**Background**

Schools and clubs that teach robotics need a desktop robot arm that pupils program themselves. It picks up light things such as wooden blocks, turns them and puts them down elsewhere on the bench. Pupils should be able to see how each joint works. The arm is sold complete, ready to be screwed to a bench board.

**Goals**

- Pick things off the bench from above, with the hand pointing straight down, at 220 mm from the base's vertical axis.
- Tip and turn what it holds.
- Carry 120 g at every reach that the arm has, also when stretched straight out.
- Grip things from 15 to 55 mm wide, with gripping faces that stay parallel, so that blocks don't squeeze out.
- Swing each arm joint through at least 150 degrees.
- If a joint is blocked, relieve its drive within 5 seconds without help from the user.

**Constraints**

- Volume: 300 arms a year.
- Cost: at most 130 euros to make, with all tooling written off over the first year.
- Mass: at most 750 g without the adapter.
- Footprint: the base, with all electronics except the adapter, stands within a circle of 135 mm.
- Fixing: the bench boards have four holes for 4 mm screws on a 70 mm circle. The screws come up from below.
- Supply: the schools' 5 V, 10 A adapter, with a 5.5 x 2.1 mm barrel plug.
- Control: from a classroom computer, through a USB mini-B cable.
- Environment: indoors, dry, 10 to 35 °C.
- Duty: lessons of an hour, made up of short lifts. The full load isn't held for minutes.

**Design reasoning**

**1. What the brief asks of the joints**

Reaching a spot on the bench takes a waist, a shoulder and an elbow. Pointing the hand down takes a wrist pitch, and turning the load takes a wrist roll. That makes five joints and a gripper.

The worst load is the arm straight and level. I rate it at 1.5 N, a quarter above 120 g. The jaws' middle is then 398 mm from the shoulder (120 + 131 + 44 + 35 + 68), so the load alone asks 1.5 x 0.398 = 0.60 N m. With the arm's own weight I estimate 1.15 N m at the shoulder, 0.74 at the elbow and 0.3 at the wrist.

**2. Link lengths come from picking straight down**

The shoulder axis is 103.5 mm above the bench. From pitch axis to shut fingertips the hand is 152 mm, so the pitch axis must be 152 mm up. The pitch joint turns 90 degrees each way, so the forearm is level at most.

Elbow to pitch axis is 131 mm, which holds the elbow servo, a lead bay, the roll servo and the wrist. The level forearm carries that axis 4 mm above the elbow, so the elbow is 44.5 mm above the shoulder. With a 120 mm upper arm the hand comes down at √(120² − 44.5²) + 131 + 4 = 246 mm. A 90 mm upper arm gives 213 mm and misses the 220. Straight out, the fingertips reach 407 mm from the waist axis.

**3. A servo at every joint, driving directly**

Hobby servos contain motor, gears and position control, and run on 5 V. Two alternatives lose:

- A 2:1 reduction at the shoulder would halve the servo's load, but also its 180 degrees of travel. 90 is too little.
- Moving the elbow servo down to the turntable, with a rod to the elbow, saves 0.058 x 9.81 x 0.12 = 0.07 N m at the shoulder, 6% of its load. That doesn't pay for a rod and its pivots.

Waist, shoulder and elbow get standard servos of 25 kg cm (2.45 N m), so the shoulder works at 47% of stall. An 11 kg cm type stalls at 1.08 N m, below the load. Roll, pitch and grip get micro servos of 5 kg cm (0.49 N m), at 61%. A 1.8 kg cm type stalls at 0.18 N m, while the payload alone asks 0.22 at the pitch axis.

Standard servos there too would add 3 x 41 = 123 g. On an estimated 640 g that breaks the 750 g limit.

A rubber band from turntable to upper arm pulls the arm back toward upright. It is light and helps only a little.

**4. The waist needs a wide bearing**

The stretched arm tips the turntable with more than 1 N m, which a servo's shaft alone would have to bear in its two close bearings. The disc therefore rides on the drum's rim on six PTFE pads, 49.5 mm from the axis. The pads on the loaded side take at least 1.15 / 0.0495 = 23 N, while the waist servo's shaft, with its centre screw, holds the disc down and turns it.

**5. Electronics inside the drum**

A separate control box would have to share the 135 mm circle and trail six leads. The drum, 104 mm across, has room for the board beside the waist servo. Its foot is 121 mm. Socket and switch sit in a flat at the back, with the USB opening beside them. A hatch opens on the servo plugs.

The board reads each servo's current. The limits are 1.7 A for the standard servos and 1.05 A for the micros, below their stall currents of 2.2 and 1.3 A. After 1 s over the limit the controller eases the servo back. If that hasn't helped after another second, it cuts the supply.

**6. Jaws that stay parallel**

Plain jaws, pivoted at the gear centres and 103 mm long, would each lean asin(27.5 / 103) = 15 degrees at 55 mm. A smooth block could slide out.

Instead, each finger hangs on a crank and a pair of guide links, all 35 mm between centres, with the same pivot spacing in plate and finger. This parallelogram keeps the finger's direction. One servo turns the driving crank, whose teeth turn the other crank equally the opposite way.

The opening is 2 x (13.5 + 35 − 16.5) = 64 mm. At 0.3 N m each jaw presses with at least 0.15 / 0.035 = 4.3 N, which holds 120 g at a friction coefficient of 0.14.

**7. Printed PLA, because moulds don't pay**

There are eleven plastic designs. If a simple mould costs 3,000 euros, it adds 10 euros to each of 300 arms, and eleven take 110 of the 130. All eleven are therefore filament prints in PLA, which is cheap and stiff. It softens at about 55 °C, so a stalled servo must not stay powered.

Printing asks this of the shapes:

- Base, turntable and upper arm stand on a flat face. The shoulder servo's window is set at 45 degrees and needs no support.
- Upper arm and fingers lie flat, so that bending runs along the layers.
- Running pivots are reamed to 4.03 mm for M4 threads.
- Servo pockets have 0.25 mm a side. The roll and pitch windows are 4 mm wider on one side, so that the servo can go in off-centre with its lead in a groove at the window's end.

The upper arm's weakest stretch is the shank over its lead tunnel. Its 35 x 5 mm floor alone has a section modulus of 1,021 mm³, so 1.15 N m gives 1.1 MPa. Screws and stiffness matter more than strength here.

**8. Bought parts**

Servos and their horns, leads, pads, band, cable tie, socket, switch, screws, M4 studs and nuts. The control board is a two-layer board with a controller module.

**9. Order of assembly**

1. Centre all servos. Fit socket, switch, board and waist servo in the base.
2. Screw two round horns to the upper arm. Fit elbow and roll servos in the forearm, and join it to the upper arm.
3. Screw the roll horn to the wrist, put it on the roll servo's shaft, then fit the pitch servo.
4. Build the gripper with its cranks meshed symmetrically, and put it on the pitch shaft.
5. Fit horn and pads under the turntable, set it on the waist servo and drive its centre screw now, as the arm's hub will cover it.
6. Fit the shoulder servo, the arm and the band.
7. Pass the leads down the turntable's slot, plug them in through the hatch opening, tie them with slack for the waist, and close the hatch.

**10. Check against the brief**

- Picking from above at 220 mm: met, the hand can point straight down out to 246 mm.
- Tip and turn: met, by pitch and roll, with the hand in line with the forearm. With the hand straight down under a level forearm, roll swings it sideways and doesn't spin the load. Turning a block as it is put down would take a roll joint beyond the pitch joint; whether the schools need that has to be asked.
- 120 g at every reach: met on estimated torques, at most 61% of stall. To be tested.
- Grip 15 to 55 mm: met, 0 to 64 mm. A 66 mm drinks can doesn't fit.
- Parallel faces: met by the geometry. The effect of pivot play is to be tested.
- Joint travel of 150 degrees: met, 180 at each. Folded, the hand can strike bench or drum, so the controller limits such poses.
- Blocked joint: to be tested. It depends on the controller's circuit and program, which aren't in the model yet, and the gripper servo's stall current on its long lead is less than a quarter over its limit.
- 130 euros: not costed. Printing, hobby servos and standard screws serve it. Parts, printing hours and assembly must be priced before release.
- 750 g: about 640 g estimated, to be weighed.
- Footprint: met, 121 mm.
- Bench screws: met, four 3.2 mm pilots on a 70 mm circle take 4 mm screws from below.
- Plug: met by the socket as drawn, open for the one that must replace it.
- USB: the 13 x 11 mm opening passes a mini-B plug. The board's USB socket isn't drawn yet and has to be placed behind it.
- Supply: missed as it stands, and to be tested once changed. Usual work takes 25 W / 5 V = 5 A, about what a common barrel socket is rated for, but all six servos starting at once can ask 3 x 2.2 + 3 x 1.3 = 10.5 A. That would overload the adapter, so the controller starts the servos one at a time: with the others within their limits, that asks 2.2 + 2 x 1.7 + 3 x 1.05 = 8.75 A at most. The switch is rated for 10 A. The socket isn't, and can overheat in its PLA panel. Before release it must become a type rated for 10 A, which may cost more. Which type takes the 5.5 x 2.1 mm plug, and what cut-out and nut it needs, has to be worked out. The model doesn't have it.
- 35 °C and hour-long lessons: to be tested together under load, for the heat in servos and PLA.
- Seeing how joints work: the gripper's gears and links lie open, but the waist servo shows only with the hatch off. To be tried with pupils.

Trade-offs that I accept:

- Shoulder, elbow and pitch are carried on one side, by the servos' own bearings, and the screws thread into PLA.
- There is no brake, so the arm sinks when the power goes. This one stays open: its speed has to be measured, and if it can hurt a hand, a stronger band fitted at the shoulder and one added at the elbow, which the present band doesn't hold.
- Pivot play can leave about 1 mm between the shut jaws, and about 4 mm on undersized threads. The servo is driven a little further to take it up.
- The roll joint's centre screw can only be turned with an L key inside the wrist.

design.py (build123d, millimetres) builds the pieces and their assembly, and ends with product, the parts list, where each made piece names the folder of its shop programs. Part 1 of 2:

FILE: design.py
"""Desktop servo arm: five axes and a geared parallel gripper, printed in PLA."""
from math import acos, asin, cos, degrees, radians, tan
from types import SimpleNamespace

from build123d import *


FIT, PLAY, EDGE = 0.25, 0.3, 0.5  # gap round a servo, gap between moving prints, edge break
M4_HOLE, SMALL_HOLE, SMALL_PILOT = 4.3, 2.5, 1.7  # clearance of an M4 screw; clearance and pilot of a 2.2 tapping screw
PIVOT_BORE = 4.03  # reamed: a running fit on an M4 6g thread, which is 3.98 at most

# Servos: z = 0 is the horn's face, the shaft points to +z and the case runs toward +x.
BIG = SimpleNamespace(  # standard servo: holes on 49 x 10, 25-tooth spline, M3 centre screw
    length=40.7, width=19.9, mid=10.15, span=54, holes=(49, 10, 2, 2), hole=4.2, pilot=2.3, bite=8,
    bottom=-45, under=-18, over=-15.5, top=-8, boss=-6, boss_d=13, tip=-2, spline=5.9, teeth=25, screw=3, hub=9, horn=3)
MICRO = SimpleNamespace(  # micro servo: holes 28 apart, 20-tooth spline, M2.5 centre screw
    length=23, width=12, mid=5.5, span=32.4, holes=(28, 0, 2, 1), hole=2.3, pilot=SMALL_PILOT, bite=6.5,
    bottom=-31, under=-15, over=-12.5, top=-8.5, boss=-4.5, boss_d=11.6, tip=-1.5, spline=4.8, teeth=20, screw=2.5, hub=7, horn=2)
HORN_D, HORN_INNER, HORN_OUTER = 25, 7, 10.5  # round horn and the radii of its holes
ARM_HORN_L, SHAFT_THREAD = 19, 7
HORN_ROOM = (HORN_D / 2 + 1, 6)  # radius and depth that a round horn and its screws sweep
HORN_KEY, KEY_WALL = (ARM_HORN_L + 0.4, MICRO.hub + 0.4), 2  # pocket that takes a micro horn's torque
RIB_RELIEF = (2.5, 2)  # room for a flange's rib
LEAD_GROOVE, LEAD_SHIFT = (1.25, 4.25), 4  # a micro servo goes in to one side, where its lead passes down a groove beside the screw
CAP_H, SEAM, SLEEVE = 6.5, 0.3, (2, 5, 4)  # a standard servo's bottom cap, its seam, and the sleeve of its lead

# Base
DRUM_D, DRUM_H, WALL, RIM_D, RIM_H, RIM_BLEND = 104, 64, 2.4, 121, 5, 2
PAD, PAD_R, PADS = (3, 12, 0.5), 49.5, 6  # glide pads under the disc, which carry the arm on the drum's rim
HATCH_ANGLE, HATCH_ARC, HATCH_Z, HATCH_H = 168, 65, 38, 36  # hatch in the drum's side, over the servo plugs
HATCH_HOLE, HATCH_SEAT, HATCH_SINK = 2.9, 5, 0.4  # wide screw holes, as they print lying, and flat seats for the heads
JAMB_ANGLE, JAMB_R, JAMB_W, JAMB_H = 28, 43, 10, 60  # a post behind each end of the hatch
TIE_R, TIE_Z, TIE_D, TIE_W, TIE_T = 41.5, 47, 9, 2.5, 1  # cable tie that holds the moving leads to a post
BENCH_PCD, BENCH_PILOT, BENCH_BOSS = 70, 3.2, (5, 11.5)  # for the user's four 4 mm screws, up through a bench board
PILLAR_T, PILLAR_NOTCH = 11, (6.5, 7)  # waist servo's pillars
PANEL_Y, PANEL_T, PANEL_TOP = 50, 2, 52  # flat at the back for socket and switch
JACK_Z, JACK_HOLE = 16, 8.4  # 5.5 x 2.1 barrel socket with an M8 bush
SWITCH_Z, SWITCH_CUT = 38, (13, 19.4)  # cut-out for a 21 x 15 rocker switch
USB_X, USB_RISE, USB_CUT = -22.5, 6, (13, 11)  # passes a USB mini-B plug
BOARD_R, BOARD_X, BOARD_Y, BOARD_Z, BOARD_T = 48.5, -11, 29, 14, 1.6  # control board
BOARD_HOLES = [(-36, 20), (-38, -22), (-15, -41)]
HEADER_X, HEADER_Y, HEADER_STEP, PIN_PITCH = -38.5, 15, 3.6, 2.54  # six servo headers
TERMINAL_AT, TERMINAL_PITCH = (-19.5, -32), 3.96  # top-entry supply connector

# Turntable
DISC_D, DISC_T, DISC_HOLE, DISC_HOLE_AT = 103, 3, 3, (4, 40)
HOUSING_R, HOUSING_X, HOUSING_T, HOUSING_FLAT = 28.5, -3, 19.5, 26
PLINTH_FRONT, PLINTH_BACK, PLINTH_H = -22.5, 33, 21
BACK_SLOPE = 19  # the housing's back runs down to the plinth
SHOULDER_AT, SERVO_SLANT = (0.5, -4, 39), 45
POST_W, POST_H, POST_T, WINDOW_X, WINDOW_W = 15, 17, 5.5, 4.25, 8.5
PEG_D, BAND_X, BAND_W, BAND_T = 5, 6.5, 3, 1
LEAD_SLOT, LEAD_SLOT_R, LEAD_SLOT_ANGLE = (16, 8), 40, 145  # it swings on the board's side and never crosses the waist servo

# Upper arm
UPPER_L, HUB_R, TOP_R, HUB_T = 120, 21.5, 19.5, 12.5
SHANK_W, SIDE_H, CROWN_W, CROWN_T = 35, 7, 22, 15.5
RECESS_FLOOR, RECESS_WALL = 5, 3
TUNNEL_W, TUNNEL_H = 14, 8
HOOK_R, HOOK_ANGLE, HOOK_T = 28.5, 232, 4  # band hook on the hub

# Forearm: z = 0 is the upper arm's flat side, and y points down.
FORE_L, FORE_H, FORE_NEAR, FORE_FAR, FORE_BELLY = 102, 37, -3.5, -34.5, 4
CHEEK_T, CHEEK_FROM, CHEEK_SLOPE = 7, 41, 5.5
BAY_FROM, BAY_TO, BAY_W, BAY_ROOF = 46, 82, 21, 3
ROLL_AT = (104, -4, -16.5)
FORE_TAIL, OUTLET, OUTLET_AT = 5, 10, (58, -8)

# Wrist housing: x = 0 is the roll horn's face.
WRIST_L, WRIST_R, WRIST_NEAR, WRIST_FAR, WRIST_WALL, WRIST_BACK = 27, 16, 5, -9, 2.5, 4.5
PITCH_Z = 12.5
ROLL_SEAT_D, ROLL_SEAT_T = 5.5, 2  # DIN 974 counterbore for the roll horn's M2.5 centre screw, and the wall under its head
WRIST_HEEL = 1.6  # keys the roll horn, and bears on the forearm's front when the hand's weight tips the wrist

# Gripper: x points forward from the gear centres, z = 0 is the top of the gears.
GRIP_AHEAD, GRIP_ABOVE = 44, 12
EAR_T, EAR_H, EAR_UP, EAR_R, EAR_BACK, EAR_SINK = 9.5, 35, 15, 15, 16, 3
PLATE_BACK, PLATE_FAR, PLATE_T, STEP_X, TAPER_FROM, TAPER_TO = -24, -27, 10, -16.5, 9.5, 23
MODULE, TEETH, GAPS, FIRST_GAP, BACKLASH, GEAR_T = 1.5, 18, 8, 70, 0.3, 6  # teeth
DRIVE_GEAR_T = 5.6  # the servo sets this gear's height, so it runs further off the plate
GRIP_SLANT, SWEEP_DEPTH = 45, 2.3  # gripper servo and the room for its horn's screw
CRANK_L, HEEL_ANGLE, LINK_T, LINK_W, EYE_D = 35, 66, 4, 6, 9
GUIDE_X, GUIDE_Y = 28.5, 5.5
NUT_ROOM = 12  # for the thin nut that clamps the idle crank to its axle
FINGER_L, FINGER_W, FINGER_BEND, JAW_IN, JAW_L, JAW_T, RIB_PITCH = 73, 11, 59, 16.5, 10, 6, 2.5
NUT_H, THIN_NUT_H, STUD_L, STUD_PROUD, END_PLAY = 3.2, 2, 35, 6.5, 0.2

# Leads
CORE_D, LEAD_RISE, PLUG, PLUG_AT = 1.2, 4, (3, 8, 15), (15.5, -7.5, 89.5)

LEAN, BEND, ROLL, PITCH, SPREAD = 15.5, 76.5, 17, 46.5, 57

TABLE_Z = DRUM_H + PAD[2]
INSIDE_R = DRUM_D / 2 - WALL
BOARD_TOP = BOARD_Z + BOARD_T
GEAR_R = MODULE * TEETH / 2
PLATE_TOP = -LINK_T - THIN_NUT_H - PLAY
PLATE_UNDER = PLATE_TOP - PLATE_T
GRIP_HORN_Z = PLATE_UNDER - MICRO.over
PLATE_PIVOTS = [(0, GEAR_R), (GUIDE_X, GUIDE_Y), (GUIDE_X, -GUIDE_Y)]
FINGER_PIVOTS = [(0, 0), (GUIDE_X, GUIDE_Y - GEAR_R)]
SHUT = degrees(asin((JAW_IN - GEAR_R) / CRANK_L))
ANCHOR = Vector(BAND_X, PLINTH_BACK - POST_T / 2, POST_H - PEG_D / 2 - 1)
HOOK = Vector(HOOK_R, 0, BAND_X - SHOULDER_AT[0]).rotate(Axis.Z, HOOK_ANGLE)
DOWN, UP = (Align.CENTER, Align.CENTER, Align.MAX), (Align.CENTER, Align.CENTER, Align.MIN)
FLIP = Rot(180, 0, 0)
JAMBS = [Rot(0, 0, HATCH_ANGLE + side * JAMB_ANGLE) for side in (-1, 1)]
HATCH_SCREWS = [jamb * Pos(DRUM_D / 2 - HATCH_SINK, 0, HATCH_Z) * Rot(0, 90, 0) for jamb in JAMBS]
TIE = JAMBS[0] * Pos(TIE_R, 0, TIE_Z)
SLOT = Rot(0, 0, LEAD_SLOT_ANGLE) * Pos(LEAD_SLOT_R, 0) * Rot(0, 0, 90)

# Where each servo sits in the piece that carries it
WAIST_SEAT = Pos(0, 0, TABLE_Z) * Rot(0, 0, -90)
SHOULDER_SIDE = Plane(SHOULDER_AT, x_dir=(0, 0, 1), z_dir=(1, 0, 0))
SHOULDER_SEAT = SHOULDER_SIDE.location * Rot(0, 0, SERVO_SLANT - 180)
ROLL_SEAT = Pos(ROLL_AT) * Plane.YZ.location
PITCH_SEAT = Pos(WRIST_L, 0, PITCH_Z) * Rot(0, 0, 180)
GRIP_SEAT = Pos(0, -GEAR_R, GRIP_HORN_Z) * Rot(0, 0, GRIP_SLANT)


def flange_holes(servo):
    return [Pos(servo.mid, 0) * spot for spot in GridLocations(*servo.holes).local_locations]


def servo_room(servo, from_below, depth):
    """Pocket for the flange, window for the case and pilots for the screws."""
    seat, sign, shift = (servo.over, 1, 0) if from_below else (servo.under, -1, LEAD_SHIFT)
    with BuildPart() as room:
        for length, corner, amount in ((servo.span + 1.5, 2.5, -sign * 25), (servo.length, 1, sign * depth)):
            with BuildSketch(Plane.XY.offset(seat)), Locations((servo.mid, -shift / 2)):
                RectangleRounded(length + 2 * FIT, servo.width + 2 * FIT + shift, corner)
            extrude(amount=amount)
        with BuildSketch(Plane.XY.offset(seat)), Locations(flange_holes(servo)):
            Circle(servo.pilot / 2)
        extrude(amount=sign * servo.bite)
        if from_below:
            with Locations((servo.mid, 0, seat)):
                Box(servo.span, *RIB_RELIEF, align=UP)
        else:
            with Locations((servo.mid - servo.length / 2 - FIT, -servo.width / 2 - FIT, seat)):
                Box(*LEAD_GROOVE, depth, align=(Align.MAX, Align.MIN, Align.MAX))
    return room.part


def wall_sector(gap, thickness):
    """The drum's wall over the hatch, less a gap all round."""
    arc = HATCH_ARC - 2 * degrees(gap / INSIDE_R)
    with BuildPart() as sector:
        with BuildSketch(Plane.XZ.rotated((0, 0, HATCH_ANGLE - arc / 2))), Locations((INSIDE_R, HATCH_Z)):
            Rectangle(thickness, HATCH_H - 2 * gap, align=(Align.MIN, Align.CENTER))
        revolve(axis=Axis.Z, revolution_arc=arc)
    return sector.part


def make_base():
    with BuildPart() as base:
        Cylinder(RIM_D / 2, RIM_H, align=UP)
        fillet(base.edges().sort_by(Axis.Z)[-1], 2)
        chamfer(base.edges().sort_by(Axis.Z)[0], EDGE)
        Cylinder(DRUM_D / 2, DRUM_H, align=UP)
        fillet(base.edges().filter_by(GeomType.CIRCLE).group_by(Axis.Z)[-2].sort_by(SortBy.RADIUS)[0], RIM_BLEND)
        with BuildSketch(Plane.XY.offset(WALL)):
            Circle(INSIDE_R)
            split(bisect_by=Plane.XZ.offset(PANEL_T - PANEL_Y))
        extrude(amount=DRUM_H, mode=Mode.SUBTRACT)
        # Switch panel
        with BuildSketch(Plane.YZ):
            Polygon((PANEL_Y, RIM_H), (PANEL_Y + 5, RIM_H), (PANEL_Y + 5, PANEL_TOP + 6), (PANEL_Y, PANEL_TOP), align=None)
        extrude(amount=DRUM_D / 4, both=True, mode=Mode.SUBTRACT)
        with BuildSketch(Plane.XZ.offset(-DRUM_D / 2)):
            with Locations((0, JACK_Z)):
                Circle(JACK_HOLE / 2)
            with Locations((0, SWITCH_Z)):
                Rectangle(*SWITCH_CUT)
            with Locations((USB_X, BOARD_TOP + USB_RISE)):
                RectangleRounded(*USB_CUT, 2)
        extrude(amount=DRUM_D / 4, mode=Mode.SUBTRACT)
        # Hatch, its posts, and the tunnel for the cable tie
        with Locations([jamb * Pos(JAMB_R, 0) for jamb in JAMBS]):
            Box(INSIDE_R + 1 - JAMB_R, JAMB_W, JAMB_H, align=(Align.MIN, Align.CENTER, Align.MIN))
        add(wall_sector(0, 2 * WALL), mode=Mode.SUBTRACT)
        with Locations(HATCH_SCREWS):
            Hole(SMALL_PILOT / 2, DRUM_D / 2 - JAMB_R)
        with BuildSketch(Plane(TIE)):
            Circle(TIE_D / 2 + TIE_T + EDGE)
            Circle(TIE_D / 2, mode=Mode.SUBTRACT)
        extrude(amount=TIE_W / 2 + EDGE, both=True, mode=Mode.SUBTRACT)
        # Servo pillars, board bosses and bench bosses
        with BuildSketch(), Locations((0, -BIG.mid)), GridLocations(0, BIG.length + 2 * FIT + PILLAR_T, 1, 2):
            RectangleRounded(BIG.width, PILLAR_T, 1.5)
        extrude(amount=TABLE_Z + BIG.under)
        with Locations([WAIST_SEAT * spot * Pos(0, 0, BIG.under) for spot in flange_holes(BIG)]):
            Hole(BIG.pilot / 2, BIG.bite)
        with Locations((0, BIG.length / 2 - BIG.mid, TABLE_Z + BIG.bottom + LEAD_RISE)):  # the lead's sleeve slides in from the side
            Box(BIG.width, *PILLAR_NOTCH, align=(Align.CENTER, Align.MIN, Align.CENTER), mode=Mode.SUBTRACT)
        with Locations([(x, y, BOARD_Z) for x, y in BOARD_HOLES]):
            Cylinder(3.5, BOARD_Z, align=DOWN)
            Hole(SMALL_PILOT / 2, 6)
        with PolarLocations(BENCH_PCD / 2, 4, 45):
            Cylinder(*BENCH_BOSS, align=UP)
            Hole(BENCH_PILOT / 2, BENCH_BOSS[1] - 1.5)
    return base.part


def make_hatch():
    with BuildPart() as hatch:
        add(wall_sector(PLAY, WALL))
        with Locations(HATCH_SCREWS):
            Hole(HATCH_HOLE / 2, 2 * WALL)
            Cylinder(HATCH_SEAT / 2, WALL, align=UP, mode=Mode.SUBTRACT)
    return hatch.part


def make_board():
    with BuildPart() as board:
        with BuildSketch():
            Circle(BOARD_R)
            split(bisect_by=Plane.YZ.offset(BOARD_X), keep=Keep.BOTTOM)
            split(bisect_by=Plane.XZ.offset(-BOARD_Y))
            with Locations([jamb * Pos(JAMB_R - EDGE, 0) for jamb in JAMBS]):  # notches that pass the hatch's posts
                RectangleRounded(2 * JAMB_W, JAMB_W + 2 * EDGE, 1, align=(Align.MIN, Align.CENTER), mode=Mode.SUBTRACT)
            with Locations(BOARD_HOLES):
                Circle(SMALL_HOLE / 2, mode=Mode.SUBTRACT)
        extrude(amount=BOARD_T)
    return board.part


def make_turntable():
    _, axis_y, axis_z = SHOULDER_AT
    with BuildPart() as table:
        Cylinder(DISC_D / 2, DISC_T, align=UP)
        chamfer(table.edges().sort_by(Axis.Z)[-1], EDGE)
        # Shoulder housing on its plinth
        with BuildSketch(Plane.YZ.offset(HOUSING_X)):
            with Locations((axis_y, axis_z)):
                Circle(HOUSING_R)
            back = Vector(axis_y, axis_z) + Vector(HOUSING_R, 0).rotate(Axis.Z, BACK_SLOPE)
            Polygon((PLINTH_FRONT, 1), (PLINTH_BACK, 1), (PLINTH_BACK, PLINTH_H), back, (PLINTH_FRONT, PLINTH_H), align=None)
            split(bisect_by=Plane.XZ.offset(-axis_z - HOUSING_FLAT))
        extrude(amount=-HOUSING_T)
        chamfer(table.edges().filter_by(Plane.YZ).filter_by(lambda e: e.center().Z > PLINTH_H), EDGE)
        add(SHOULDER_SEAT * servo_room(BIG, True, HOUSING_T), mode=Mode.SUBTRACT)
        with Locations(SHOULDER_SEAT):
            Hole(*HORN_ROOM)
        # Band post: a window under a round bar
        with BuildSketch(Plane.XZ.offset(-PLINTH_BACK)) as post:
            with Locations((HOUSING_X, 0)):
                Rectangle(POST_W, POST_H, align=(Align.MIN, Align.MIN))
            fillet(post.vertices().group_by(Axis.X)[-1].sort_by(Axis.Y)[-1], 2)
            with Locations((WINDOW_X, DISC_T)):
                Rectangle(WINDOW_W, POST_H, align=(Align.CENTER, Align.MIN), mode=Mode.SUBTRACT)
        extrude(amount=POST_T)
        with Locations(Pos(WINDOW_X, ANCHOR.Y, ANCHOR.Z) * Rot(0, 90, 0)):
            Cylinder(PEG_D / 2, WINDOW_W + 1)
        # Horn screws, the disc's two holes and the slot for the leads
        with BuildSketch():
            Circle(BIG.screw / 2 + 0.2)
            with Locations((0, HORN_OUTER)):
                Circle(SMALL_HOLE / 2)
            with Locations(DISC_HOLE_AT, -Vector(DISC_HOLE_AT)):
                Circle(DISC_HOLE / 2)
            with Locations(SLOT):
                SlotOverall(*LEAD_SLOT)
        extrude(amount=DISC_T, mode=Mode.SUBTRACT)
        chamfer(table.edges().filter_by(Plane.XY).filter_by(lambda e: (e.center() - SLOT.position).length < LEAD_SLOT[0] / 2 + 1), 2 * EDGE)
        with Locations((-HORN_OUTER, 0)):
            Hole(SMALL_PILOT / 2, 6)  # second horn screw, from below
    return table.part


def arm_section(x, half, side, crown, height):
    """The upper arm across x: upright sides that roll over into a flat crown."""
    with BuildSketch(Plane.YZ.offset(x)) as section:
        with BuildLine():
            Polyline((-half, side), (-half, 0), (half, 0), (half, side))
            for sign in (-1, 1):
                TangentArc((sign * half, side), (sign * crown, height), tangent=(0, 1))
            Line((-crown, height), (crown, height))
        make_face()
    return section.sketch.face()


def make_upper_arm():
    hubs = [arm_section(x, radius, HUB_T - 1, radius - 1, HUB_T) for x, radius in ((0, HUB_R), (UPPER_L, TOP_R))]
    shank = [arm_section(x, SHANK_W / 2, SIDE_H, CROWN_W / 2, CROWN_T) for x in (HUB_R, UPPER_L - TOP_R)]
    with BuildPart() as arm:
        loft([hubs[0], *shank, hubs[1]], ruled=True)
        for hub, x, keep in ((hubs[0], 0, Keep.BOTTOM), (hubs[1], UPPER_L, Keep.TOP)):
            revolve(hub.split(Plane.XZ, keep), Axis((x, 0, 0), (0, 0, 1)), 180)
        # Recesses with the horns' holes, and the lead tunnel between them
        for x, radius in ((0, HUB_R), (UPPER_L, TOP_R)):
            with Locations((x, 0, RECESS_FLOOR)):
                Cylinder(radius - RECESS_WALL, CROWN_T, align=UP, mode=Mode.SUBTRACT)
                Hole(BIG.screw / 2 + 0.2, RECESS_FLOOR)
                for sign, d in ((1, SMALL_HOLE), (-1, SMALL_PILOT)):
                    with Locations((sign * HORN_OUTER, 0)):
                        Hole(d / 2, RECESS_FLOOR)
        with BuildSketch(Plane.YZ) as tunnel:
            with Locations((0, RECESS_FLOOR)):
                Rectangle(TUNNEL_W, TUNNEL_H, align=(Align.CENTER, Align.MIN))
            chamfer(tunnel.vertices().group_by(Axis.Y)[-1], 3)
        extrude(amount=UPPER_L, mode=Mode.SUBTRACT)
        # Band hook: a lug and a headed peg
        with BuildSketch(), Locations(Rot(0, 0, HOOK_ANGLE) * Pos(HOOK_R - 2.5, 0)):
            SlotCenterToCenter(5, PEG_D + 2 * BAND_T)
        extrude(amount=HOOK_T)
        with Locations((HOOK.X, HOOK.Y, HOOK_T)):
            Cylinder(PEG_D / 2, BAND_W + 1, align=UP)
            with Locations((0, 0, BAND_W + 1)):
                Cone(PEG_D / 2, PEG_D / 2 + BAND_T, 1.5, align=UP)
            with Locations((0, 0, BAND_W + 2.5)):
                Cylinder(PEG_D / 2 + BAND_T, 1, align=UP)
    return arm.part


def make_forearm():
    with BuildPart() as arm:
        with BuildSketch(Plane.XY.offset(FORE_FAR)) as side:
            half, tail = FORE_H / 2, -FORE_TAIL - FORE_H / 2
            Polygon((tail, -half), (FORE_L, -half), (FORE_L, half), (BAY_TO, half), (tail, half + FORE_BELLY), align=None)
            fillet(side.vertices().group_by(Axis.X)[0], half)
        extrude(amount=FORE_NEAR - FORE_FAR)
        chamfer(arm.faces().sort_by(Axis.Z)[0].edges(), 2)
        # Raised cheek of the front box
        for rise, inset in ((0, 0), (CHEEK_T, CHEEK_SLOPE)):
            with BuildSketch(Plane.XY.offset(FORE_NEAR + rise)), Locations(((CHEEK_FROM + FORE_L) / 2, 0)):
                Rectangle(FORE_L - CHEEK_FROM - 2 * inset, FORE_H - 2 * inset)
        loft()
        # Elbow servo from the far side; its shaft and the horn screws come through the skin
        add(servo_room(BIG, True, BIG.boss - BIG.over), mode=Mode.SUBTRACT)
        Hole(*HORN_ROOM)
        # Roll servo from the front, and the lead bay in the underside
        add(ROLL_SEAT * servo_room(MICRO, False, MICRO.under - MICRO.bottom + 1), mode=Mode.SUBTRACT)
        with Locations(ROLL_SEAT):
            Hole(ARM_HORN_L / 2 + 1, -MICRO.boss)
        with BuildSketch(Plane.XZ.offset(-half - FORE_BELLY)) as bay:
            with Locations(((BAY_FROM + BAY_TO) / 2, ROLL_AT[2])):
                Rectangle(BAY_TO - BAY_FROM, BAY_W)
            chamfer(bay.vertices().group_by(Axis.X)[0], 5)
        extrude(amount=FORE_H + FORE_BELLY - BAY_ROOF, mode=Mode.SUBTRACT)
        with Locations((ROLL_AT[0], FORE_H / 2, ROLL_AT[2] - LEAD_SHIFT / 2)):
            Box(-2 * MICRO.under, 5, MICRO.width + 2 * FIT + LEAD_SHIFT, mode=Mode.SUBTRACT)
        with BuildSketch(Plane.XY.offset(FORE_FAR)), Locations(OUTLET_AT):
            RectangleRounded(OUTLET, OUTLET, 2)  # lead outlet
        extrude(amount=ROLL_AT[2] - FORE_FAR, mode=Mode.SUBTRACT)
    return arm.part

def make_wrist():
    with BuildPart() as wrist:
        for inset, back, z, mode in ((0, -WRIST_HEEL, WRIST_FAR, Mode.ADD), (WRIST_WALL, WRIST_BACK, PITCH_Z + MICRO.under, Mode.SUBTRACT)):
            with BuildSketch(Plane.XY.offset(z)), Locations((WRIST_L, 0)):
                Circle(WRIST_R - inset)
                Rectangle(WRIST_L - back, 2 * (WRIST_R - inset), align=(Align.MAX, Align.CENTER))
            extrude(amount=WRIST_NEAR - z, mode=mode)
        with Locations((-WRIST_HEEL, 0, WRIST_NEAR)):
            Box(WRIST_HEEL + WRIST_BACK, 2 * WRIST_R, PITCH_Z - WRIST_NEAR - 1, align=(Align.MIN, Align.CENTER, Align.MIN))
        chamfer(wrist.edges().filter_by(Axis.X).group_by(Axis.Z)[-1], 3)
        add(PITCH_SEAT * servo_room(MICRO, False, -WRIST_FAR), mode=Mode.SUBTRACT)
        # Roll horn, keyed in the back wall
        with BuildSketch(Plane.YZ):
            SlotOverall(*HORN_KEY)
        extrude(amount=-WRIST_HEEL, mode=Mode.SUBTRACT)
        with Locations(Plane.YZ.offset(WRIST_BACK)):
            CounterBoreHole(MICRO.screw / 2 + 0.2, ROLL_SEAT_D / 2, WRIST_BACK - ROLL_SEAT_T, WRIST_BACK)
            with GridLocations(2 * HORN_INNER, 0, 2, 1):
                Hole(SMALL_PILOT / 2, WRIST_BACK)
    return wrist.part


def make_gripper_base():
    near = PITCH_Z + EAR_T
    with BuildPart() as plate:
        with BuildSketch(Plane.XY.offset(PLATE_TOP)) as plan:
            tongue, nose = GUIDE_Y + EYE_D / 2, GUIDE_X + EYE_D / 2
            Polygon((PLATE_BACK, near), (PLATE_BACK, -tongue), (-GEAR_R, PLATE_FAR), (TAPER_FROM, PLATE_FAR), (TAPER_TO, -tongue),
                    (nose, -tongue), (nose, tongue), (TAPER_TO, tongue), (TAPER_FROM, near), align=None)
            fillet(plan.vertices().filter_by(lambda v: v.Y < near - 1), 3.5)
        extrude(amount=-PLATE_T)
        # Ear, and the step that ties it to the plate behind the gears
        with BuildSketch(Plane.XZ.offset(-near)) as ear:
            back, top = -GRIP_AHEAD - EAR_BACK, EAR_UP - GRIP_ABOVE
            Polygon((back, top), (back, top - EAR_H), (PLATE_BACK + 2, top - EAR_H), (-GEAR_R / 2, PLATE_UNDER), (-GEAR_R / 2, PLATE_TOP),
                    (STEP_X, PLATE_TOP), (STEP_X, 1), (-GRIP_AHEAD + 2, top), align=None)
            fillet(ear.vertices().group_by(Axis.X)[0], EAR_R)
        extrude(amount=EAR_T)
        with BuildSketch(Plane.XY.offset(PLATE_TOP)) as step:
            with Locations((PLATE_BACK, 0)):
                Rectangle(STEP_X - PLATE_BACK, near, align=(Align.MIN, Align.MIN))
            fillet(step.vertices().group_by(Axis.Y)[0], 3)
        extrude(amount=-PLATE_TOP)
        chamfer(plate.faces().sort_by(Axis.Y)[-1].edges(), 0.8)
        with Locations(Pos(-GRIP_AHEAD, near, -GRIP_ABOVE) * Rot(-90, 0, 0)):
            CounterBoreHole(MICRO.screw / 2 + 0.2, 3, EAR_SINK, EAR_T)
            with Locations((HORN_INNER, 0)):
                Hole(SMALL_HOLE / 2, EAR_T)
        with BuildSketch(Plane.XZ.offset(-PITCH_Z)), Locations((-GRIP_AHEAD, -GRIP_ABOVE)):  # the pitch horn is keyed in this rim
            SlotOverall(*[size + 2 * KEY_WALL for size in HORN_KEY])
            SlotOverall(*HORN_KEY, mode=Mode.SUBTRACT)
        extrude(amount=MICRO.horn)
        # Gripper servo from below, room for the horn's screw, and three pivots
        with BuildSketch(Plane(GRIP_SEAT).offset(MICRO.over)), Locations((MICRO.mid, 0)):
            Rectangle(MICRO.length + 2 * FIT, MICRO.width + 2 * FIT)
        extrude(amount=PLATE_T, mode=Mode.SUBTRACT)
        with Locations([GRIP_SEAT * spot * Pos(0, 0, MICRO.over) for spot in flange_holes(MICRO)]):
            Hole(MICRO.pilot / 2, MICRO.bite)
        with Locations((0, -GEAR_R, PLATE_TOP)):
            Hole(HORN_INNER + 2, SWEEP_DEPTH)
        with Locations(PLATE_PIVOTS):
            Hole(PIVOT_BORE / 2)
    return plate.part


def tooth_gap():
    """The gap between two 20 degree involute teeth, centred on +x."""
    base, involute = GEAR_R * cos(radians(20)), lambda a: degrees(tan(a) - a)
    half = 90 / TEETH + degrees(BACKLASH / 4 / GEAR_R) - involute(radians(20))
    flank = [Vector(r, 0).rotate(Axis.Z, half + involute(acos(base / r))) for r in (base, GEAR_R, GEAR_R + 1.1 * MODULE)]
    root = Vector(GEAR_R - 1.25 * MODULE, 0).rotate(Axis.Z, half)
    with BuildSketch() as gap:
        with BuildLine():
            Polyline((root.X, 0), root, flank[0])
            ThreePointArc(*flank)
            Polyline(flank[-1], (GEAR_R + 2 * MODULE, 0))
            mirror(about=Plane.XZ)
        make_face()
    return gap.sketch


def crank(side, first_gap, thickness):
    """A toothed disc with its lever along +x; side is where the teeth lie."""
    tip, gap = GEAR_R + MODULE, tooth_gap()
    with BuildPart() as part:
        with BuildSketch():
            Circle(tip)
            with PolarLocations(0, GAPS, side * first_gap, side * GAPS * 360 / TEETH):
                add(gap, mode=Mode.SUBTRACT)
        extrude(amount=-thickness)
        with BuildSketch():
            with Locations((CRANK_L, 0)):
                Circle(EYE_D / 2)
            heel = Vector(tip, 0).rotate(Axis.Z, -side * HEEL_ANGLE)
            Polygon(*[(0, side * LINK_W / 2), heel, (CRANK_L, -side * LINK_W / 2), (CRANK_L, side * LINK_W / 2)][::side], align=None)
        extrude(amount=-LINK_T)
        with Locations((CRANK_L, 0)):
            Hole(M4_HOLE / 2)
    return part.part


def make_drive_crank():
    with BuildPart() as part:
        add(crank(1, FIRST_GAP + 180 / TEETH, DRIVE_GEAR_T))
        with BuildSketch(Plane.XY.offset(GRIP_HORN_Z)):  # the horn is keyed in this pocket
            SlotOverall(*HORN_KEY)
        extrude(amount=-GEAR_T, mode=Mode.SUBTRACT)
        Hole(MICRO.screw / 2 + 0.2)
        with Locations((HORN_INNER, 0)):
            Hole(SMALL_HOLE / 2)
    return part.part


def make_idle_crank():
    with BuildPart() as part:
        add(crank(-1, FIRST_GAP, GEAR_T))
        Hole(M4_HOLE / 2)
        with Locations((0, 0, -LINK_T)):
            Cylinder(NUT_ROOM / 2, GEAR_T - LINK_T, align=DOWN, mode=Mode.SUBTRACT)
    return part.part


def make_link():
    with BuildPart() as link:
        with BuildSketch() as plan:
            Rectangle(CRANK_L, LINK_W, align=(Align.MIN, Align.CENTER))
            with Locations((0, 0), (CRANK_L, 0)):
                Circle(EYE_D / 2)
            fillet(plan.vertices().filter_by(lambda v: abs(v.Y) > 1), 3)
        extrude(amount=-LINK_T)
        with Locations((0, 0), (CRANK_L, 0)):
            Hole(M4_HOLE / 2)
    return link.part


def make_finger():
    """From the crank's pin, with the jaw toward -y; turned over, it is the other finger."""
    half, guide = FINGER_W / 2, Vector(FINGER_PIVOTS[1])
    heel = guide.normalized().rotate(Axis.Z, 90) * half
    with BuildPart() as finger:
        with BuildSketch() as plan:
            Polygon(-heel, guide - (1, half), (FINGER_BEND - 2, guide.Y - half), (FINGER_L - JAW_L, -JAW_IN), (FINGER_L, -JAW_IN),
                    (FINGER_L, JAW_T - JAW_IN), (FINGER_BEND + 2, guide.Y + half), guide + (1, half), heel, align=None)
            fillet(plan.vertices().filter_by(lambda v: abs(v.X - GUIDE_X) < 2), 40)
            fillet(plan.vertices().filter_by(lambda v: abs(v.X - FINGER_BEND) < 3), 5)
            Circle(half)
            with Locations((FINGER_L - JAW_L / 2, -JAW_IN)), GridLocations(RIB_PITCH, 0, 3, 1):
                Circle(0.6, mode=Mode.SUBTRACT)  # ribbed jaw
        extrude(amount=PLATE_T / 2, both=True)
        chamfer([edge for edge in finger.edges().filter_by(Plane.XY) if edge.center().X < FINGER_L - JAW_L - 1 or edge.center().Y > 1 - JAW_IN], 0.4)
        with Locations(FINGER_PIVOTS):
            Hole(PIVOT_BORE / 2)
    return finger.part


# Bought pieces

def spline(servo):
    with BuildSketch() as teeth:
        Polygon(*[Vector(servo.spline / 2 - 0.3 * (k % 2), 0).rotate(Axis.Z, k * 180 / servo.teeth) for k in range(2 * servo.teeth)], align=None)
    return teeth.sketch


def servo_case(servo):
    with BuildPart() as case:
        for length, z, to in ((servo.length, servo.bottom, servo.top), (servo.span, servo.under, servo.over)):
            with BuildSketch(Plane.XY.offset(z)), Locations((servo.mid, 0)):
                RectangleRounded(length, servo.width, 1)
            extrude(amount=to - z)
        with Locations((0, 0, servo.boss)):
            Cylinder(servo.boss_d / 2, servo.boss - servo.top, align=DOWN)
            Hole(servo.spline / 2 + 0.05, SHAFT_THREAD)
        with Locations(flange_holes(servo)):
            Hole(servo.hole / 2)
        if servo is BIG:
            with BuildSketch(Plane.XY.offset(servo.bottom + CAP_H)), Locations((servo.mid, 0)):
                Rectangle(servo.span, 2 * servo.width)
                RectangleRounded(servo.length - 2 * SEAM, servo.width - 2 * SEAM, 1, mode=Mode.SUBTRACT)
            extrude(amount=SEAM, mode=Mode.SUBTRACT)
            with Locations((servo.mid - servo.length / 2, 0, servo.bottom + LEAD_RISE)):
                Box(*SLEEVE, align=(Align.MAX, Align.CENTER, Align.CENTER))
    return case.part


def servo_shaft(servo):
    teeth = spline(servo)
    with BuildPart() as shaft:
        with BuildSketch(Plane.XY.offset(servo.tip)):
            add(teeth)
        extrude(amount=servo.boss - servo.tip)
        with Locations((0, 0, servo.boss)):
            Cylinder(servo.spline / 2, SHAFT_THREAD, align=DOWN)
        with Locations((0, 0, servo.tip)):
            Hole(servo.screw / 2, SHAFT_THREAD)
    return shaft.part


def horn(servo):
    teeth = spline(servo)
    with BuildPart() as part:
        with BuildSketch():
            if servo is BIG:
                Circle(HORN_D / 2)
            else:
                SlotOverall(ARM_HORN_L, servo.hub)
            with PolarLocations(*((HORN_OUTER, 4) if servo is BIG else (HORN_INNER, 2))):
                Circle(SMALL_PILOT / 2, mode=Mode.SUBTRACT)
        extrude(amount=-servo.horn)
        Cylinder(servo.hub / 2, -servo.boss - EDGE, align=DOWN)
        Hole(servo.screw / 2 + 0.1)
        with BuildSketch(Plane.XY.offset(servo.tip)):
            add(teeth)
        extrude(amount=servo.boss, mode=Mode.SUBTRACT)
    return part.part


def pan_screw(d, length, head_d, head_h, point=0.0):
    with BuildPart() as screw:
        Cylinder(head_d / 2, head_h, align=UP)
        fillet(screw.edges().sort_by(Axis.Z)[-1], head_h * 0.6)
        with Locations([Pos(0, 0, head_h) * Rot(0, 0, a) for a in (0, 90)]):
            Box(head_d / 2, d / 4, head_h / 2, align=DOWN, mode=Mode.SUBTRACT)
        Cylinder(d / 2, length - point, align=DOWN)
        if point:
            with Locations((0, 0, -length)):
                Cone(d / 10, d / 2, point, align=UP)
    return screw.part


def tapping_screw(d, length):
    return pan_screw(d, length, 1.9 * d, 0.83 * d, 0.8 * d)


def socket_screw(d, length, head_d, key):
    with BuildPart() as screw:
        Cylinder(head_d / 2, d, align=UP)
        chamfer(screw.edges().sort_by(Axis.Z)[-1], d / 10)
        Cylinder(d / 2, length, align=DOWN)
        with BuildSketch(Plane.XY.offset(d)):
            RegularPolygon(key / 2, 6, major_radius=False)
        extrude(amount=-0.55 * d, mode=Mode.SUBTRACT)
    return screw.part


def nut(d, flats, height, collar=0.0):
    with BuildPart() as part:
        with BuildSketch():
            RegularPolygon(flats / 2, 6, major_radius=False)
        extrude(amount=height)
        if collar:
            with Locations((0, 0, height)):
                Cone(0.47 * flats, 0.4 * flats, collar, align=UP)
        Hole(d / 2)
    return part.part


def make_jack():
    with BuildPart() as jack:
        Cylinder(5, 2, align=UP)
        Cylinder(4, 8, align=DOWN)
        Cylinder(3.25, 13, align=DOWN)
        with Locations((0, 0, 2)):
            Hole(2.8, 9)  # barrel plug 5.5 x 2.1
    return jack.part


def make_switch():
    with BuildPart() as switch:
        Box(21, 15, 2, align=UP)
        Box(19, 12.7, 11, align=DOWN)
        Box(7.8, 4.8, 17.1, align=DOWN)
        with BuildSketch(Plane.XZ):
            Polygon((-8.3, 2), (8.3, 2), (8.3, 5.1), (-8.3, 3), align=None)
            Polygon((-9.5, -6), (9.5, -6), (10.2, -PANEL_T - 0.1), (-10.2, -PANEL_T - 0.1), align=None)  # catches behind the panel
        extrude(amount=5, both=True)
    return switch.part


def make_band(length):
    with BuildPart() as band:
        with BuildSketch(), Locations((length / 2, 0)):
            SlotCenterToCenter(length, PEG_D + 2 * BAND_T)
            SlotCenterToCenter(length, PEG_D, mode=Mode.SUBTRACT)
        extrude(amount=BAND_W / 2, both=True)
    return band.part


def make_tie():
    with BuildPart() as tie:
        Cylinder(TIE_D / 2 + TIE_T, TIE_W)
        with Locations((-TIE_D / 2, 0)):
            Box(3.5, 4.5, 4.5, align=(Align.MAX, Align.CENTER, Align.CENTER))
        Hole(TIE_D / 2)
    return tie.part


# The chain of frames, from the base out
TABLE = Pos(0, 0, TABLE_Z)
UPPER = TABLE * SHOULDER_SIDE.location * Rot(0, 0, -LEAN)
ELBOW = UPPER * Pos(UPPER_L, 0)
FORE = ELBOW * Rot(0, 0, BEND)
WRIST = FORE * Pos(ROLL_AT) * Rot(-ROLL, 0, 0)
HAND = WRIST * Pos(WRIST_L, 0, PITCH_Z) * Rot(0, 0, PITCH)
GRIP = HAND * Pos(GRIP_AHEAD, -GRIP_ABOVE, -PITCH_Z) * Rot(90, 0, 0)
CRANKS = [GRIP * Pos(0, side * GEAR_R) * Rot(0, 0, side * SPREAD) for side in (-1, 1)]
GUIDES = [GRIP * Pos(GUIDE_X, side * GUIDE_Y) * Rot(0, 0, side * SPREAD) for side in (-1, 1)]
PINS = [frame * Pos(CRANK_L, 0) for frame in CRANKS]
STUDS = GUIDES + [frame * Pos(CRANK_L, 0) for frame in GUIDES]
FINGERS = [pin * Pos(0, 0, PLATE_TOP - PLATE_T / 2) * Rot(0, 0, -side * SPREAD) * Rot(90 - 90 * side, 0, 0) for pin, side in zip(PINS, (-1, 1))]
BIG_SEATS = [WAIST_SEAT, TABLE * SHOULDER_SEAT, FORE]
BIG_HORNS = [TABLE, UPPER, ELBOW]
MICRO_SEATS = [FORE * ROLL_SEAT, WRIST * PITCH_SEAT, GRIP * GRIP_SEAT]
MICRO_HORNS = [WRIST * Plane.YZ.location, HAND, CRANKS[0] * Pos(0, 0, GRIP_HORN_Z)]
PANEL = Plane((0, PANEL_Y, 0), x_dir=(0, 0, 1), z_dir=(0, 1, 0)).location


def at(frame, x=0.0, y=0.0, z=0.0):
    return (frame * Pos(x, y, z)).position


def way(frame, x=0.0, y=0.0, z=0.0):
    return at(frame, x, y, z) - frame.position


def cable(route, d, finish):
    """A smooth cable through (body, point) stations."""
    spots = [Vector(spot) for _, spot in route]
    ahead = [(b - a).normalized() for a, b in zip(spots[:1] + spots, spots[1:] + spots[-1:])]
    return {"d": d, "finish": finish, "through": [[body, spot, to] for (body, _), spot, to in zip(route, spots, ahead)]}


def lead(route, lane=0):
    """Ground, supply and signal cores side by side through (body, point, across) stations; lane stacks leads in a bundle."""
    spots = [Vector(spot) for _, spot, _ in route]
    lifts = [(b - a).cross(across).normalized() * lane * CORE_D * (1 < k < len(route) - 2)
             for k, (a, b, (_, _, across)) in enumerate(zip(spots[:1] + spots, spots[1:] + spots[-1:], route))]
    return [cable([(body, spot + lift + across * core * CORE_D) for (body, _, across), spot, lift in zip(route, spots, lifts)], CORE_D, f"{colour} plastic")
            for core, colour in ((-1, "#7a2c1c"), (0, "#c8281a"), (1, "#f07818"))]


def leads():
    """Waist, shoulder, elbow (with its extension), roll, pitch and grip, each from its servo to its header."""
    x, y, z = Vector(1, 0, 0), Vector(0, 1, 0), Vector(0, 0, 1)

    def on(body, frame, across, *spots):
        return [(body, at(frame, *spot), way(frame, *across)) for spot in spots]

    def world(body, across, *spots):
        return on(body, Pos(), across, *spots)

    def outlet(body, seat, servo):
        nose = servo.mid - servo.length / 2 - (SLEEVE[0] if servo is BIG else 0)
        return on(body, seat, y, (nose, 0, servo.bottom + LEAD_RISE), (nose - 3, 0, servo.bottom + LEAD_RISE))

    def header(n):
        return world("base", x * PIN_PITCH / CORE_D, *[(HEADER_X, HEADER_Y - n * HEADER_STEP, BOARD_TOP + rise) for rise in (16, 0)])

    slack = world("base", z, (-36, 8, 56), (-34, -12, 53), (-26, -19, 52), (-19, -10, 53), (-21, 14, 56))  # pays out as the waist turns
    tied = on("base", TIE, y, (-4, 0, 8), (-1.7, 0, 3), (-1.7, 0, -3))
    slot = on("turntable", TABLE * SLOT, x, (0, 0, 6), (0, 0, -3)) + slack + tied
    behind = world("turntable", y, (-14, 38, 100), (-27, 34, 82)) + slot
    forearm = on("forearm", FORE, x, (*OUTLET_AT, -28), (*OUTLET_AT, FORE_FAR - 3)) + world("forearm", z, (-41, 6, 250), (-30, 30, 250))
    elbow = world("upper arm", y, (-14, 29, 253), (5, 24, 249), (15, 26, 237)) + on("upper arm", UPPER, y, (UPPER_L, -1, 12), (UPPER_L - TOP_R, -2, 9), (HUB_R, -2, 9))
    loop = world("upper arm", y, (17, 3, 104), (17, 13, 88)) + world("upper arm", x, (14, 29, 92), (12, 37, 105)) + world("upper arm", z, (7, 29, 122), (-4, 30, 120))
    trunk = forearm + elbow + loop + behind
    fold = on("forearm", FORE, z, (57, 17, -14), (57, 8, -12), (68, 1, -12), (66, -10, -10), (52, -12, -14))  # slack in the bay for the hand's turns
    plug_top, plug_end = (Vector(PLUG_AT) + z * end * PLUG[2] / 2 for end in (1, -1))
    return [
        *lead(outlet("base", WAIST_SEAT, BIG) + world("base", z, (-10, 14, 24), (-15, 16, 32)) + world("base", x, (-29, 16, 39)) + header(0)),
        *lead(outlet("turntable", BIG_SEATS[1], BIG) + world("turntable", y, (-37, -18, 122), (-22, -12, 132)) + world("turntable", x, (-8, 2, 134), (-8, 24, 125)) + behind + header(1), 2),
        *lead(outlet("forearm", BIG_SEATS[2], BIG) + world("forearm", z, (-33, 55, 224), (-10, 55, 234)) + world("upper arm", z, (9, 50, 224), (17, 42, 218)) + world("upper arm", y, (15, 28, 210))
              + on("upper arm", UPPER, y, (UPPER_L - TOP_R, 3, 9), (HUB_R, 3, 9)) + world("upper arm", y, (14, -5, 108), plug_top)),
        *lead(world("upper arm", y, plug_end, plug_end - z * 3) + world("turntable", x, (14, 5, 76), (5, 21, 70), (4, 35, 70)) + world("turntable", y, (-4, 39, 72), (-24, 37, 75)) + slot + header(2), -2),
        *lead(outlet("forearm", MICRO_SEATS[0], MICRO) + on("forearm", FORE, z, (68, -12, -19)) + trunk + header(3), -1),
        *lead(outlet("wrist", MICRO_SEATS[1], MICRO) + on("wrist", WRIST, z, (40, 8, -16), (31, 22, -12)) + world("wrist", x, (-16, -82, 244)) + world("forearm", x, (-14, -57, 235))
              + on("forearm", FORE, z, (62, 17, -14), (62, 0, -18)) + trunk + header(4)),
        *lead(outlet("hand", MICRO_SEATS[2], MICRO) + on("hand", GRIP, y, (-12, -16, -42)) + world("hand", x, (-20, -92, 237)) + world("forearm", x, (-17, -66, 219), (-14, -45, 222))
              + fold + trunk + header(5), 1)]


def power_wires():
    """Socket to switch to board, and back from the board to the socket."""
    plus, minus = (Vector(*TERMINAL_AT, BOARD_TOP) + (n * TERMINAL_PITCH, 0, 0) for n in (0, 1))
    routes = [("red", [at(PANEL, JACK_Z + 2, 0, -13), (0, 31, JACK_Z + 5), (0, 28, SWITCH_Z - 6), at(PANEL, SWITCH_Z - 3, 0, -17.1)]),
              ("red", [at(PANEL, SWITCH_Z + 3, 0, -17.1), (-6, 28, SWITCH_Z + 3), (-16, 10, 42), plus + (0, 3, 22), plus]),
              ("black", [at(PANEL, JACK_Z - 2, 0, -13), (-4, 31, JACK_Z), (-10, 26, 32), (-13, 6, 39), minus + (0, 3, 20), minus])]
    return [cable([("base", spot) for spot in route], 1.8, f"{colour} plastic") for colour, route in routes]


def flange_screws(seat, servo, from_below):
    bearing = Pos(0, 0, servo.under) * FLIP if from_below else Pos(0, 0, servo.over)
    return [seat * spot * bearing for spot in flange_holes(servo)]


if __name__ == "__main__":
    link, finger = make_link(), make_finger()
    big_case, big_shaft, big_horn = servo_case(BIG), servo_shaft(BIG), horn(BIG)
    micro_case, micro_shaft, micro_horn = servo_case(MICRO), servo_shaft(MICRO), horn(MICRO)
    servo_screw = tapping_screw(2.9, 9.5)
    short_screw, small_screw, long_screw, ear_screw = (tapping_screw(2.2, length) for length in (6.5, 8, 9.5, 13))
    centre_screw, pivot_screw, stud = pan_screw(3, 12, 5.6, 2.4), pan_screw(4, 25, 8, 3.1), Cylinder(2, STUD_L, align=DOWN)
    thin_nut, lock_nut = nut(4, 7, THIN_NUT_H), nut(4, 7, NUT_H, 1.8)
    anchor, hook = at(TABLE, *ANCHOR), at(UPPER, *HOOK)
    below = PLATE_UNDER - END_PLAY
    assembly = Compound(children=[
        make_base(),  # Base-1
        make_hatch(),  # Hatch-1
        Pos(0, 0, BOARD_Z) * make_board(),  # Control board-1
        TABLE * make_turntable(),  # Turntable-1
        UPPER * make_upper_arm(),  # Upper arm-1
        FORE * make_forearm(),  # Forearm-1
        WRIST * make_wrist(),  # Wrist housing-1
        GRIP * make_gripper_base(),  # Gripper base-1
        CRANKS[0] * make_drive_crank(),  # Drive crank-1
        CRANKS[1] * make_idle_crank(),  # Idle crank-1

        *[frame * Pos(0, 0, z) * link for z in (0, below) for frame in GUIDES],  # Guide link
        *[frame * finger for frame in FINGERS],  # Finger
        *[frame * big_case for frame in BIG_SEATS],  # Servo
        *[frame * big_shaft for frame in BIG_HORNS],  # Servo shaft
        *[frame * big_horn for frame in BIG_HORNS],  # Round horn

        *[frame * micro_case for frame in MICRO_SEATS],  # Micro servo
        *[frame * micro_shaft for frame in MICRO_HORNS],  # Micro servo shaft
        *[frame * micro_horn for frame in MICRO_HORNS],  # Micro horn
        *[place * servo_screw for seat, under in zip(BIG_SEATS, (False, True, True)) for place in flange_screws(seat, BIG, under)],  # Servo screw
        *[place * small_screw for seat, under in zip(MICRO_SEATS, (False, False, True)) for place in flange_screws(seat, MICRO, under)],  # Small screw
        *[frame * Pos(-HORN_OUTER, 0, -BIG.horn) * FLIP * small_screw for frame in BIG_HORNS],  # Small screw
        TABLE * Pos(0, HORN_OUTER, DISC_T) * small_screw,  # Small screw
        CRANKS[0] * Pos(HORN_INNER, 0) * small_screw,  # Small screw
        *[place * small_screw for place in HATCH_SCREWS],  # Small screw
        *[Pos(x, y, BOARD_TOP) * short_screw for x, y in BOARD_HOLES],  # Short screw
        *[MICRO_HORNS[0] * Pos(x, 0, -MICRO.horn) * FLIP * short_screw for x in (-HORN_INNER, HORN_INNER)],  # Short screw
        *[frame * Pos(HORN_OUTER, 0, RECESS_FLOOR) * long_screw for frame in (UPPER, ELBOW)],  # Long screw
        HAND * Pos(HORN_INNER, 0, EAR_T) * ear_screw,  # Ear screw-1
        TABLE * Pos(0, 0, DISC_T) * pan_screw(3, 10, 5.6, 2.4),  # Waist centre screw-1
        *[frame * Pos(0, 0, RECESS_FLOOR) * centre_screw for frame in (UPPER, ELBOW)],  # Centre screw
        MICRO_HORNS[0] * Pos(0, 0, ROLL_SEAT_T) * socket_screw(2.5, 8, 4.5, 2),  # Roll centre screw-1
        HAND * Pos(0, 0, EAR_T - EAR_SINK) * pan_screw(2.5, 12, 5, 2.1),  # Pitch centre screw-1
        CRANKS[0] * pan_screw(2.5, 10, 5, 2.1),  # Crank centre screw-1
        *[frame * pivot_screw for frame in (*PINS, CRANKS[1])],  # Pivot screw
        *[frame * Pos(0, 0, STUD_PROUD) * stud for frame in STUDS],  # Stud
        *[frame * Pos(0, 0, -LINK_T) * FLIP * thin_nut for frame in (*STUDS, *PINS, CRANKS[1])],  # Thin nut
        *[frame * Pos(0, 0, below - LINK_T) * FLIP * lock_nut for frame in STUDS],  # Lock nut
        *[frame * Pos(0, 0, below) * FLIP * lock_nut for frame in (*PINS, CRANKS[1])],  # Lock nut
        *[frame * lock_nut for frame in STUDS],  # Lock nut
        Plane(anchor, x_dir=hook - anchor, z_dir=(1, 0, 0)).location * make_band((hook - anchor).length),  # Band-1
        *[TABLE * spot * Box(*PAD, align=DOWN) for spot in PolarLocations(PAD_R, PADS, 90)],  # Glide pad
        TIE * make_tie(),  # Cable tie-1
        Pos(PLUG_AT) * Box(*PLUG),  # Extension plug-1
        PANEL * Pos(JACK_Z, 0) * make_jack(),  # Power socket-1
        PANEL * Pos(JACK_Z, 0, -PANEL_T) * FLIP * nut(8, 13, 4),  # Socket nut-1
        PANEL * Pos(SWITCH_Z, 0) * make_switch(),  # Switch-1
    ])
    blue, white = "#1c32e0 plastic", "#f3f1ea plastic"
    # They stall at 2.45 N m and 2.2 A, and at 0.49 N m and 1.3 A; the watts are those of usual work
    standard, micro = "metal-gear standard servo 5 V 5 W, 25 kg cm, 180 degrees", "metal-gear micro servo 5 V 3 W, 5 kg cm, 180 degrees"
    pads = [f"Glide pad-{n + 1}" for n in range(PADS)]

    def printed(folder, finish):
        return {"folder": folder, "material": "PLA", "finish": finish}

    def some(piece, *numbers):
        return [f"{piece}-{n}" for n in numbers]

    def hinge(name, on, moves, frame, **more):
        return {"name": name, "type": "hinge", "on": on, "moves": moves, "at": at(frame), "axis": way(frame, z=1), **more}

    def put(copies, frame, z, travel=30):
        """Copies that come in along the frame's z axis, from above (1) or below (-1)."""
        return {"put": copies, "from": way(frame, z=z), "travel": travel}

    def seat_micro(n):
        """A micro servo that goes in to one side, and slides over its screws' pilots once its lead is through."""
        return {"put": [f"Micro servo-{n}", f"Micro servo shaft-{n}"], "path": [way(MICRO_SEATS[n - 1], y=-LEAD_SHIFT), way(MICRO_SEATS[n - 1], z=35)]}

    def group(name, first, *steps):
        return {"group": name, "steps": [{"put": [first]}, *steps]}

    def guide(n):
        studs = n, n + 2
        return group(f"guide {n}", f"Guide link-{n}", put(some("Stud", *studs), GRIP, 1, 40),
                     put(some("Lock nut", n + 7, n + 9), GRIP, 1), put(some("Thin nut", *studs), GRIP, -1))

    gripper = group("gripper", "Gripper base-1", put(["Micro horn-2"], HAND, -1), put(["Ear screw-1"], HAND, 1),
                    put(["Micro servo-3", "Micro servo shaft-3"], GRIP, -1), put(some("Small screw", 5, 6), GRIP, -1),
                    group("drive crank", "Drive crank-1", put(["Micro horn-3"], GRIP, -1), put(["Small screw-11", "Pivot screw-1"], GRIP, 1), put(["Thin nut-5"], GRIP, -1)),
                    put(["@drive crank"], GRIP, 1), put(["Crank centre screw-1"], GRIP, 1),
                    group("idle crank", "Idle crank-1", put(some("Pivot screw", 2, 3), GRIP, 1), put(some("Thin nut", 6, 7), GRIP, -1)),
                    put(["@idle crank"], GRIP, 1), put(some("Finger", 1, 2), GRIP, -1), put(some("Lock nut", 5, 6, 7), GRIP, -1),
                    guide(1), put(["@guide 1"], GRIP, 1, 35), guide(2), put(["@guide 2"], GRIP, 1, 35),
                    put(some("Guide link", 3, 4), GRIP, -1), put(some("Lock nut", 1, 2, 3, 4), GRIP, -1))
    product = {
        "name": "Desktop servo arm with linkage gripper",
        "yearly": 300,
        "pieces": {
            "Base": printed("base", white),
            "Hatch": printed("hatch", white),
            "Turntable": printed("turntable", blue),
            "Upper arm": printed("upper_arm", blue),
            "Forearm": printed("forearm", blue),
            "Wrist housing": printed("wrist_housing", blue),
            "Gripper base": printed("gripper_base", white),
            "Drive crank": printed("drive_crank", white),
            "Idle crank": printed("idle_crank", white),
            "Guide link": printed("guide_link", white),
            "Finger": printed("finger", white),
            "Control board": {"folder": "control_board", "material": "FR4", "finish": "green plastic"},
            "Servo": {"bought": standard, "material": "ABS", "finish": "black plastic", "grams": 58},
            "Servo shaft": {"bought": standard, "material": "brass C360", "finish": "brass",
                            "threads": [{"male": False, "d": BIG.screw, "pitch": 0.5, "from": [0, 0, BIG.tip], "to": [0, 0, BIG.tip - SHAFT_THREAD]}]},
            "Micro servo": {"bought": micro, "material": "ABS", "finish": "#1a2a9c plastic", "grams": 17},
            "Micro servo shaft": {"bought": micro, "material": "brass C360", "finish": "brass",
                                  "threads": [{"male": False, "d": MICRO.screw, "pitch": 0.45, "from": [0, 0, MICRO.tip], "to": [0, 0, MICRO.tip - SHAFT_THREAD]}]},
            "Round horn": {"bought": "round servo horn, 25 teeth", "material": "PA6", "finish": "black plastic", "grams": 2},
            "Micro horn": {"bought": "two-arm micro servo horn, 20 teeth", "material": "PA6", "finish": "white plastic", "grams": 0.4},
            "Servo screw": {"bought": "TAPPING 2.9x9.5"},
            "Short screw": {"bought": "TAPPING 2.2x6.5"},
            "Small screw": {"bought": "TAPPING 2.2x8"},
            "Long screw": {"bought": "TAPPING 2.2x9.5"},
            "Ear screw": {"bought": "TAPPING 2.2x13"},
            "Waist centre screw": {"bought": "ISO7045 M3x10"},
            "Centre screw": {"bought": "ISO7045 M3x12"},
            "Roll centre screw": {"bought": "ISO4762 M2.5x8", "finish": "zinc steel"},
            "Pitch centre screw": {"bought": "ISO7045 M2.5x12"},
            "Crank centre screw": {"bought": "ISO7045 M2.5x10"},
            "Pivot screw": {"bought": "ISO7045 M4x25"},
            "Stud": {"bought": "ROD M4x35"},
            "Thin nut": {"bought": "ISO4035 M4"},
            "Lock nut": {"bought": "ISO10511 M4"},
            "Band": {"bought": "rubber band 3 x 1, 28 flat", "material": "rubber NR", "finish": "#1b8f9c rubber", "grams": 0.2},
            "Extension plug": {"bought": "three-pin servo plug and socket, 2.54 mm", "material": "PA6", "finish": "black plastic", "grams": 0.6},
            "Glide pad": {"bought": "self-adhesive PTFE glide pad 12 x 3 x 0.5", "material": "PTFE", "finish": "white plastic", "grams": 0.04},
            "Cable tie": {"bought": "cable tie 2.5 x 100", "material": "PA6", "finish": "black plastic", "grams": 0.1},
            "Power socket": {"bought": "JACK 5.5x2.1"},
            "Socket nut": {"bought": "ISO4035 M8x1"},
            "Switch": {"bought": "rocker switch 21 x 15, 10 A", "material": "PA6", "finish": "black plastic", "grams": 3},
        },
        "bodies": {
            "base": ["Base-1"],
            "turntable": ["Turntable-1", "Servo shaft-1", "Round horn-1", "Waist centre screw-1", "Servo-2", "Band-1", *pads, *some("Small screw", 7, 10), *some("Servo screw", 5, 6, 7, 8)],
            "upper arm": ["Upper arm-1", "Extension plug-1", *some("Servo shaft", 2, 3), *some("Round horn", 2, 3), *some("Centre screw", 1, 2), *some("Long screw", 1, 2), *some("Small screw", 8, 9)],
            "forearm": ["Forearm-1", "Servo-3", "Micro servo-1", *some("Servo screw", 9, 10, 11, 12), *some("Small screw", 1, 2)],
            "wrist": ["Wrist housing-1", "Micro servo shaft-1", "Micro horn-1", "Roll centre screw-1", "Micro servo-2", *some("Small screw", 3, 4), *some("Short screw", 4, 5)],
            "hand": ["Gripper base-1", "Micro servo shaft-2", "Micro horn-2", "Pitch centre screw-1", "Ear screw-1", "Micro servo-3", *some("Small screw", 5, 6)],
            "drive crank": ["Drive crank-1", "Micro servo shaft-3", "Micro horn-3", "Crank centre screw-1", "Small screw-11", "Pivot screw-1", "Thin nut-5", "Lock nut-5"],
            "idle crank": ["Idle crank-1", *some("Thin nut", 6, 7), *some("Pivot screw", 2, 3), *some("Lock nut", 6, 7)],
            **{f"guide {n}": [copy for piece in ("Guide link", "Stud", "Thin nut", "Lock nut") for copy in some(piece, n, n + 2)] + some("Lock nut", n + 7, n + 9) for n in (1, 2)},
            **{f"finger {n}": [f"Finger-{n}"] for n in (1, 2)},
        },
        "joins": [["Switch-1", "Base-1", "snap"],
                  ["Cable tie-1", "Base-1", "tie"], *[[pad, "Turntable-1", "glue"] for pad in pads]],
